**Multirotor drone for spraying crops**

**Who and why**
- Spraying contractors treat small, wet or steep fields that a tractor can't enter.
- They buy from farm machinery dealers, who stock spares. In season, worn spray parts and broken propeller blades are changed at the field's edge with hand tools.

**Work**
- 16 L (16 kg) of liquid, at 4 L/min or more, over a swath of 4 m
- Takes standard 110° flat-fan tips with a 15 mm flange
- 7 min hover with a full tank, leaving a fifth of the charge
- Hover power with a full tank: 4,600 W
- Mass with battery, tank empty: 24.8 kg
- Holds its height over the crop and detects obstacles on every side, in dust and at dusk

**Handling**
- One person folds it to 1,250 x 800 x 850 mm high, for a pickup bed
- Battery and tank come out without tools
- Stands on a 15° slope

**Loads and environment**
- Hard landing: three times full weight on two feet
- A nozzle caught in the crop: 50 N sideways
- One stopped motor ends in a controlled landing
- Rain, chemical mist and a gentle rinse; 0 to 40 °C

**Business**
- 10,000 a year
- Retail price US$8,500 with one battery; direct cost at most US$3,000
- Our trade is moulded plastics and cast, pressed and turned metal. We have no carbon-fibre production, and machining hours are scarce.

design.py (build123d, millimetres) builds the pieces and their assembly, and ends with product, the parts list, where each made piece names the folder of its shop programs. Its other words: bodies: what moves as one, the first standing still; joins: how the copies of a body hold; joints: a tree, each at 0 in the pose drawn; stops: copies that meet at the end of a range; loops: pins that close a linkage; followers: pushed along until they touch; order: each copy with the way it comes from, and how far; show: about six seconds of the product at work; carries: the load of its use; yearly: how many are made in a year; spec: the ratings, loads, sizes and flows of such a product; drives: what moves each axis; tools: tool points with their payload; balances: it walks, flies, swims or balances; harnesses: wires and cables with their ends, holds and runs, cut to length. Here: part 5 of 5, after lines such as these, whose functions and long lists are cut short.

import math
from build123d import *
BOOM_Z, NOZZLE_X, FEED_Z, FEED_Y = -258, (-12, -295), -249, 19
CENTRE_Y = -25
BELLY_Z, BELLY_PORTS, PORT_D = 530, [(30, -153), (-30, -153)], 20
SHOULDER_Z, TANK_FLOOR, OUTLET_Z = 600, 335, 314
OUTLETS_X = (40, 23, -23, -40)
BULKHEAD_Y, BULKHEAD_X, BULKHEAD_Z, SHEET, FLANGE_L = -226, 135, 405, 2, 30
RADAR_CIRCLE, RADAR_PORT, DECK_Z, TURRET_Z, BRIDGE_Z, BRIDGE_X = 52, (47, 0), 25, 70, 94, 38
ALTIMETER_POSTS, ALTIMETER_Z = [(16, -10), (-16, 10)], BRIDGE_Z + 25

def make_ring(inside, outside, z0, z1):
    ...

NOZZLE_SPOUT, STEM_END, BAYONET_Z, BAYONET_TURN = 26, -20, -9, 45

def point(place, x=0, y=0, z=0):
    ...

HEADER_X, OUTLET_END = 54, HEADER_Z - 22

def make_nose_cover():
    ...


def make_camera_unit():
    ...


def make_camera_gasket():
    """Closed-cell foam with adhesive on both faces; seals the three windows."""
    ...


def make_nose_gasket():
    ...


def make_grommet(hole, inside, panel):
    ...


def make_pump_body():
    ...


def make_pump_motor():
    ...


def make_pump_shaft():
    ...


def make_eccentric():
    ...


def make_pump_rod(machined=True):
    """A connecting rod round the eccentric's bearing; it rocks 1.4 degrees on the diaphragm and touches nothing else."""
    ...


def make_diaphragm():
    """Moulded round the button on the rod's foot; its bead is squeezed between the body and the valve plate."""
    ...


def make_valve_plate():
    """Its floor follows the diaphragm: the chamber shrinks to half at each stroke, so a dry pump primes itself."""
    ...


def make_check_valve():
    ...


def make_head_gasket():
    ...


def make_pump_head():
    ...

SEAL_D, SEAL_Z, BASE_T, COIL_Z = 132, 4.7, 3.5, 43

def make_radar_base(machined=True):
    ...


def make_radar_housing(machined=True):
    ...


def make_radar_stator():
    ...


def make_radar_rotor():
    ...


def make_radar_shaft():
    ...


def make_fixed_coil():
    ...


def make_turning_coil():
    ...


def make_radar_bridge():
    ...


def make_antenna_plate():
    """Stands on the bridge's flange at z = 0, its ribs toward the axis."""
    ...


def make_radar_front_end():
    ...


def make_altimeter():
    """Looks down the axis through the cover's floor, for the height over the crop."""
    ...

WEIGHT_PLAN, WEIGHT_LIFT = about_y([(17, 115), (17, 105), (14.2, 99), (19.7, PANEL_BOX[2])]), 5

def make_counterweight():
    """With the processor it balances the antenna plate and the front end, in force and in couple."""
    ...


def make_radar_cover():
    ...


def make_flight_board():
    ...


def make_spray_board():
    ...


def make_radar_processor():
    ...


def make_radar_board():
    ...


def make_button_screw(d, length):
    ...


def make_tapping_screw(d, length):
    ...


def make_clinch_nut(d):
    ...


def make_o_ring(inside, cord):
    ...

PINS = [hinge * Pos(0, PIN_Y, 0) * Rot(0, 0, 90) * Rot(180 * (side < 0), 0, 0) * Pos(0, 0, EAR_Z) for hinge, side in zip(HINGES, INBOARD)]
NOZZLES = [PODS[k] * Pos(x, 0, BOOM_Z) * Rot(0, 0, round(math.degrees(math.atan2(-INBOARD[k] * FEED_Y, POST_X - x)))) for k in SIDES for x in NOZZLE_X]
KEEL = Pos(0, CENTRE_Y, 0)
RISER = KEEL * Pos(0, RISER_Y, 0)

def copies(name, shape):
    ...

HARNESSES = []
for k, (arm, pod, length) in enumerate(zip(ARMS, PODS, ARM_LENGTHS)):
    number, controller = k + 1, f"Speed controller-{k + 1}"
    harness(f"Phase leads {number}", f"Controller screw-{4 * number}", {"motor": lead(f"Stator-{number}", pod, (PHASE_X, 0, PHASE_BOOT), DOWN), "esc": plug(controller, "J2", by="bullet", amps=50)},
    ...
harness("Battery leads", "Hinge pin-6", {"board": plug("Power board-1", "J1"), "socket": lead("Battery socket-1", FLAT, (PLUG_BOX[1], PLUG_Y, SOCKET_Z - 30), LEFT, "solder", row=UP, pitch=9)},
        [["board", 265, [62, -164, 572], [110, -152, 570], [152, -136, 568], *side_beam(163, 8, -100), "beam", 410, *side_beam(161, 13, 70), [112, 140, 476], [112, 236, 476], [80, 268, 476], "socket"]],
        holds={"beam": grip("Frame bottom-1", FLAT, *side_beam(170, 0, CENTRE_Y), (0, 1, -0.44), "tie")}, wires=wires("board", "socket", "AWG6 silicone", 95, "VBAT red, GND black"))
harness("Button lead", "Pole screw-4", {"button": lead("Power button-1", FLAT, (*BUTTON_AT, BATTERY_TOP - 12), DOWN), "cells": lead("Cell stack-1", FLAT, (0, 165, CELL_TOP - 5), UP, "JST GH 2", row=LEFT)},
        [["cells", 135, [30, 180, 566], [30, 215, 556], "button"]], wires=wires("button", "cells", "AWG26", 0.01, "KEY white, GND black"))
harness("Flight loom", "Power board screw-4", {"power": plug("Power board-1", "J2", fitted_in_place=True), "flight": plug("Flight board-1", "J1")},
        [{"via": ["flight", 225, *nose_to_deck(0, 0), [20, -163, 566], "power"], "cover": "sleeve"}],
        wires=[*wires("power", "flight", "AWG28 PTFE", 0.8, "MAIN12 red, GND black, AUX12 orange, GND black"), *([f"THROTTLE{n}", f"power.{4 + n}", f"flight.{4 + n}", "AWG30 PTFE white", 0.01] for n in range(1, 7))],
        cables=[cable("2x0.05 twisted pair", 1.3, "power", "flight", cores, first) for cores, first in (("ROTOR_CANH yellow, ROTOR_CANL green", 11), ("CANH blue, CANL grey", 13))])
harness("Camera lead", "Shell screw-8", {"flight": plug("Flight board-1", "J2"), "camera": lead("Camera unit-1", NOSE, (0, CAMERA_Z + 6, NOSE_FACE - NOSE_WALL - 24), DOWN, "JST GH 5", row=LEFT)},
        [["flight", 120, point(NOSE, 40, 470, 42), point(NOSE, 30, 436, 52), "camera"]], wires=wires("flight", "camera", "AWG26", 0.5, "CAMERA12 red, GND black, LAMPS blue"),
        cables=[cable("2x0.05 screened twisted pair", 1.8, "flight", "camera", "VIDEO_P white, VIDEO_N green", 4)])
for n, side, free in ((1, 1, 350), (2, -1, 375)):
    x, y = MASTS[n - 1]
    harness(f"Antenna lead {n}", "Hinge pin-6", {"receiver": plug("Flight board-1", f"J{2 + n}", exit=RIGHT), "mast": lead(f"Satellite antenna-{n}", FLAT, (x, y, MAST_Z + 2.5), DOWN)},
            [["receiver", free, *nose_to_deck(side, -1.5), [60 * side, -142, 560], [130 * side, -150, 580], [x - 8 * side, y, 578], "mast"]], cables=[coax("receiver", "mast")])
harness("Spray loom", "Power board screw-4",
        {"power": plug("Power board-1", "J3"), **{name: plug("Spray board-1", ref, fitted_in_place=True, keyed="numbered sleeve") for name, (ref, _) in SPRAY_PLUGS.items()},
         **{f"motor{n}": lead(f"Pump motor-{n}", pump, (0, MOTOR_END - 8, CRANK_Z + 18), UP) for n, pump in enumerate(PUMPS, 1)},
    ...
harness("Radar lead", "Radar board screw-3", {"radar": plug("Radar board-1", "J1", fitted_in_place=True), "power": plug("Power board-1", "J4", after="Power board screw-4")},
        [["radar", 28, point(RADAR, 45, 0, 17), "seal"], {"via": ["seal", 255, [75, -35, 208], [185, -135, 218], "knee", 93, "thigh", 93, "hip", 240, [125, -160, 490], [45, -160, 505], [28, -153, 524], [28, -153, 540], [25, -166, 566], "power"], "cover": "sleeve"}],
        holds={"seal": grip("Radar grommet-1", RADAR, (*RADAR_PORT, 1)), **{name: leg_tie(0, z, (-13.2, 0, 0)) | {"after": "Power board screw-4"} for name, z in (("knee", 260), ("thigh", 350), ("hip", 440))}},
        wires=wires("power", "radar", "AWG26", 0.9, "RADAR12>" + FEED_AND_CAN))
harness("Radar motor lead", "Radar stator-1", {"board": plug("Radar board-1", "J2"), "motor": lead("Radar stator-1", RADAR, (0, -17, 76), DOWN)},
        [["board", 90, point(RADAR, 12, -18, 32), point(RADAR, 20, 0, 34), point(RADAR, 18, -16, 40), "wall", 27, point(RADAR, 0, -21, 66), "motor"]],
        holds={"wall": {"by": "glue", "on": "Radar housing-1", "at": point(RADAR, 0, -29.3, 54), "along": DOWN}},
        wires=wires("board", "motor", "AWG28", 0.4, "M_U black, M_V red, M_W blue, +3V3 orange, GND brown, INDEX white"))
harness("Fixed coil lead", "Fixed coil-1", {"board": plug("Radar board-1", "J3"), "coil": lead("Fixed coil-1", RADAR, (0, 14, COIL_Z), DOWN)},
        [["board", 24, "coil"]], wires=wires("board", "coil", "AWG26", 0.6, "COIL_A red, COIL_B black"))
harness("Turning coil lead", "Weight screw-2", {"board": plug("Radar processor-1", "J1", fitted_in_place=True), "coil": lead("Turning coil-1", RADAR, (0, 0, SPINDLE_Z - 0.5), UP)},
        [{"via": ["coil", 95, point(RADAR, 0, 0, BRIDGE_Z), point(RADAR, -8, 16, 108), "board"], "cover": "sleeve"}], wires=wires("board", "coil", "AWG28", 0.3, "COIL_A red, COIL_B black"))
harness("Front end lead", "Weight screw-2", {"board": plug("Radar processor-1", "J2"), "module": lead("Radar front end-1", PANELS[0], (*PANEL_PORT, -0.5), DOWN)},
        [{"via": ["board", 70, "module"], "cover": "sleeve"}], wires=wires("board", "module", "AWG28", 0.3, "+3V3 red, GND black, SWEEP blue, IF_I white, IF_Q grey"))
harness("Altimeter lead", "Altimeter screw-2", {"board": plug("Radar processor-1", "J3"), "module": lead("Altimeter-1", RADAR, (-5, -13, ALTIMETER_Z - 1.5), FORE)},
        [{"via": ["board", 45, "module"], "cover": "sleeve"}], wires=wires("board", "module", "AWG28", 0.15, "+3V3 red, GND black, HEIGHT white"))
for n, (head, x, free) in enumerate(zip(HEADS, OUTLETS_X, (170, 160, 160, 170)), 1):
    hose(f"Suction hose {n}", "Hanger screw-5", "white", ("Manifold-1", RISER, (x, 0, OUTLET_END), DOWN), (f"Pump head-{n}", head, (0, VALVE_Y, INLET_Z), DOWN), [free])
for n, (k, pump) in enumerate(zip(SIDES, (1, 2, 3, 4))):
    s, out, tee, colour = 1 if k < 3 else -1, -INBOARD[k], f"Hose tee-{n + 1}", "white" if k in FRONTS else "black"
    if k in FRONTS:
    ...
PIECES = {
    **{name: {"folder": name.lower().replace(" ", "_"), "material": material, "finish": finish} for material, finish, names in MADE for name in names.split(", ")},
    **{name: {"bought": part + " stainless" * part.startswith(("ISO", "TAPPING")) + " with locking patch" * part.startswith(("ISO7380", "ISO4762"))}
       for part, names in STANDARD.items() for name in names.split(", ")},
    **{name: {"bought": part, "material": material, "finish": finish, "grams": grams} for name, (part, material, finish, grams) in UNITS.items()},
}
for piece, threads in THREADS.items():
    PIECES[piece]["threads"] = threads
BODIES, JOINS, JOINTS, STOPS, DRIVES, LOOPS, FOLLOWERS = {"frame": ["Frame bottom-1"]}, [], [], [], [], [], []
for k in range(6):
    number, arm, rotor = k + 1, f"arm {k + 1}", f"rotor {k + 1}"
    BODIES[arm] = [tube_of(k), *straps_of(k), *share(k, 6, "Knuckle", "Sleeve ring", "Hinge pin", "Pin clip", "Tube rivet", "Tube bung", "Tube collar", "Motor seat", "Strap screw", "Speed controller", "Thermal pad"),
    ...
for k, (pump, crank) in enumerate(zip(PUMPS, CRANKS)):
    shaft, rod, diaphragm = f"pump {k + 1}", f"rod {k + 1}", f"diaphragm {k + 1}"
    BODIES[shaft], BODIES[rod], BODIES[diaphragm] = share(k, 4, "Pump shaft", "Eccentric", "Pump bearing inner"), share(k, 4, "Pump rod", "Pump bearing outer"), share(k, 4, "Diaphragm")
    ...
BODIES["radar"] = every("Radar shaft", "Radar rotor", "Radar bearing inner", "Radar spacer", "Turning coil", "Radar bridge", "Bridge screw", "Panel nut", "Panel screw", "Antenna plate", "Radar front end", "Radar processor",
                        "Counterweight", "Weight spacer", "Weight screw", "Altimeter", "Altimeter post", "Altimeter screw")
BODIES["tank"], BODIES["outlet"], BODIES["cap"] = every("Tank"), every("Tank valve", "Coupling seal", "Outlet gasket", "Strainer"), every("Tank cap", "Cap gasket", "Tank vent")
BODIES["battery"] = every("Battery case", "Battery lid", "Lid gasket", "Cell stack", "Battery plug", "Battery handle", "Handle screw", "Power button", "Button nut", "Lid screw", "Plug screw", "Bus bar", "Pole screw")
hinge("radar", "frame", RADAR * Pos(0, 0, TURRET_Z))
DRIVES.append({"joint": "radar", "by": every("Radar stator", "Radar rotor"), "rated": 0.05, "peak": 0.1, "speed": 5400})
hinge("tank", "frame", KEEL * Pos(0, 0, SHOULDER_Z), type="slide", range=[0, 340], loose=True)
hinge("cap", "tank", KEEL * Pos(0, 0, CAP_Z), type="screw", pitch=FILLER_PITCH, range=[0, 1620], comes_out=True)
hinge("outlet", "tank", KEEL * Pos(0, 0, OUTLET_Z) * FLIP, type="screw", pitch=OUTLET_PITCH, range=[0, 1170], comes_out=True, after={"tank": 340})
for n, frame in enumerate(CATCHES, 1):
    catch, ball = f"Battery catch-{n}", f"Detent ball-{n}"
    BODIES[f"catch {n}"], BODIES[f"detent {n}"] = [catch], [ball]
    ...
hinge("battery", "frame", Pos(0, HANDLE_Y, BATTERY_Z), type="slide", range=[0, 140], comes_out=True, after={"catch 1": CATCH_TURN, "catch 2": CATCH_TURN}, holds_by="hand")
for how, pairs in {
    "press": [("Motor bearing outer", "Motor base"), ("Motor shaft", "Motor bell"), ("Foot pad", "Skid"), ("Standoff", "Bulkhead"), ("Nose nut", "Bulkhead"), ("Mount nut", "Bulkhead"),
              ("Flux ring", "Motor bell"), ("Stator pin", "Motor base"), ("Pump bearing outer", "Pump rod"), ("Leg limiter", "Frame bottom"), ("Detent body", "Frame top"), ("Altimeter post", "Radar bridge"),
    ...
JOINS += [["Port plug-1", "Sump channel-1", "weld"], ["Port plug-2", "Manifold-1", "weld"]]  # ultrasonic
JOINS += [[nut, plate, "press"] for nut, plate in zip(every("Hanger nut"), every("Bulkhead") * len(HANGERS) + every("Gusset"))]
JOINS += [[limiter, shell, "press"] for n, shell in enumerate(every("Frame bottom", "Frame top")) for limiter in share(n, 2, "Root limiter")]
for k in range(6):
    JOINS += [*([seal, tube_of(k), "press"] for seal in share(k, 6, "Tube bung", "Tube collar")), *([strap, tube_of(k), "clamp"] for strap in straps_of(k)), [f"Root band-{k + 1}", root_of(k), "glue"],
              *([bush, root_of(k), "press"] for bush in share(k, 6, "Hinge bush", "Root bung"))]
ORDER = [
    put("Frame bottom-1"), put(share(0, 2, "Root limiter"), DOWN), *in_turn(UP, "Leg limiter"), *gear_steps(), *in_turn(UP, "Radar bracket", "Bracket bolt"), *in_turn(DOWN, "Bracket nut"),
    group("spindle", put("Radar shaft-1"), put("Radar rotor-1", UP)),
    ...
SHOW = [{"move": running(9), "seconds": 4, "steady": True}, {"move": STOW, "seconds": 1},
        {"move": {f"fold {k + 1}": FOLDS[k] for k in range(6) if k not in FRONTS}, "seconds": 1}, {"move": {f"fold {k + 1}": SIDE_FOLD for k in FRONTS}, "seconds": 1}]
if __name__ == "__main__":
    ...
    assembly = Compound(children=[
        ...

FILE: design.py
        *copies("Nose gasket", make_nose_gasket()),  # Nose gasket
        *copies("Nose cover", make_nose_cover()),  # Nose cover
        *copies("Camera unit", make_camera_unit()),  # Camera unit
        *copies("Camera gasket", make_camera_gasket()),  # Camera gasket
        *copies("Hanger nut", make_clinch_nut(4)),  # Hanger nut
        *copies("Hanger screw", make_button_screw(4, 8)),  # Hanger screw
        *copies("Nose nut", make_clinch_nut(3)),  # Nose nut
        *copies("Nose screw", make_button_screw(3, 8)),  # Nose screw
        *copies("Nose grommet", make_grommet(PORT_D, 7, SHEET)),  # Nose grommet
        *copies("Camera screw", make_tapping_screw(2.9, 9.5)),  # Camera screw
        *copies("Standoff", make_ring(3, 4.2, 0, 8)),  # Standoff
        *copies("Card screw", make_button_screw(3, 6)),  # Card screw
        *copies("Flight board", make_flight_board()),  # Flight board
        *copies("Spray board", make_spray_board()),  # Spray board
        *copies("Pump body", make_pump_body()),  # Pump body
        *copies("Pump motor", make_pump_motor()),  # Pump motor
        *copies("Diaphragm", make_diaphragm()),  # Diaphragm
        *copies("Valve plate", make_valve_plate()),  # Valve plate
        *copies("Pump head", make_pump_head()),  # Pump head
        *copies("Pump shaft", make_pump_shaft()),  # Pump shaft
        *copies("Eccentric", make_eccentric()),  # Eccentric
        *copies("Pump rod", make_pump_rod()),  # Pump rod
        *copies("Pump bearing outer", make_ring(11, 16, 0, 5)),  # Pump bearing outer
        *copies("Pump bearing inner", make_ring(8, 10.6, 0, 5)),  # Pump bearing inner
        *copies("Check valve", make_check_valve()),  # Check valve
        *copies("Head gasket", make_head_gasket()),  # Head gasket
        *copies("Head screw", make_tapping_screw(2.9, 13)),  # Head screw
        *copies("Pump motor screw", make_tapping_screw(2.9, 9.5)),  # Pump motor screw
        *copies("Pump screw", make_tapping_screw(2.9, 9.5)),  # Pump screw
        *copies("Radar base", make_radar_base()),  # Radar base
        *copies("Radar housing", make_radar_housing()),  # Radar housing
        *copies("Radar stator", make_radar_stator()),  # Radar stator
        *copies("Radar rotor", make_radar_rotor()),  # Radar rotor
        *copies("Radar shaft", make_radar_shaft()),  # Radar shaft
        *copies("Fixed coil", make_fixed_coil()),  # Fixed coil
        *copies("Turning coil", make_turning_coil()),  # Turning coil
        *copies("Radar bridge", make_radar_bridge()),  # Radar bridge
        *copies("Radar cover", make_radar_cover()),  # Radar cover
        *copies("Radar bearing outer", make_ring(11, 16, 0, 5)),  # Radar bearing outer
        *copies("Radar bearing inner", make_ring(8, 10.6, 0, 5)),  # Radar bearing inner
        *copies("Radar spacer", make_ring(8.1, 10, 0, 8.5)),  # Radar spacer
        *copies("Radar seal", make_o_ring(SEAL_D, 2)),  # Radar seal
        *copies("Radar grommet", make_grommet(10, 2.6, 2.5)),  # Radar grommet
        *copies("Radar board", make_radar_board()),  # Radar board
        *copies("Radar board screw", make_button_screw(3, 8)),  # Radar board screw
        *copies("Deck screw", make_button_screw(3, 8)),  # Deck screw
        *copies("Radome screw", make_button_screw(3, 6)),  # Radome screw
        *copies("Bridge screw", make_button_screw(3, 6)),  # Bridge screw
        *copies("Panel nut", make_clinch_nut(3)),  # Panel nut
        *copies("Panel screw", make_button_screw(3, 6)),  # Panel screw
        *copies("Weight screw", make_button_screw(3, 12)),  # Weight screw
        *copies("Counterweight", make_counterweight()),  # Counterweight
        *copies("Weight spacer", make_ring(3.2, 6, 0, WEIGHT_LIFT)),  # Weight spacer
        *copies("Altimeter", make_altimeter()),  # Altimeter
        *copies("Altimeter post", make_ring(3, 4.2, 0, ALTIMETER_Z - BRIDGE_Z)),  # Altimeter post
        *copies("Altimeter screw", make_button_screw(3, 6)),  # Altimeter screw
        *copies("Antenna plate", make_antenna_plate()),  # Antenna plate
        *copies("Radar front end", make_radar_front_end()),  # Radar front end
        *copies("Radar processor", make_radar_processor()),  # Radar processor
    ])

product = {
    "name": "Six-rotor crop spraying drone",
    "yearly": 10000,
    "pieces": PIECES, "bodies": BODIES, "joins": JOINS, "joints": JOINTS, "stops": STOPS, "loops": LOOPS, "followers": FOLLOWERS, "drives": DRIVES,
    "tools": [{"on": "Tank-1", "at": [0, CENTRE_Y, 560], "payload_kg": 16}],
    "carries": [{"on": ["Tank-1"], "newtons": 160}],
    "balances": True,
    "harnesses": HARNESSES, "order": ORDER, "show": SHOW,
    "spec": {"grams": 24800, "volts": 51.8, "watts": 4600,
             "flows": [{"of": "water", "bar": 0.1, "in": point(KEEL, z=TANK_FLOOR), "out": point(RISER, OUTLETS_X[0], 0, OUTLET_END + 1), "bore": 3},
                       {"of": "water", "bar": 3, "in": point(NOZZLES[0], NOZZLE_SPOUT - 1, 0, FEED_Z - BOOM_Z), "out": point(NOZZLES[0], z=-31), "bore": 0.9}]},
}
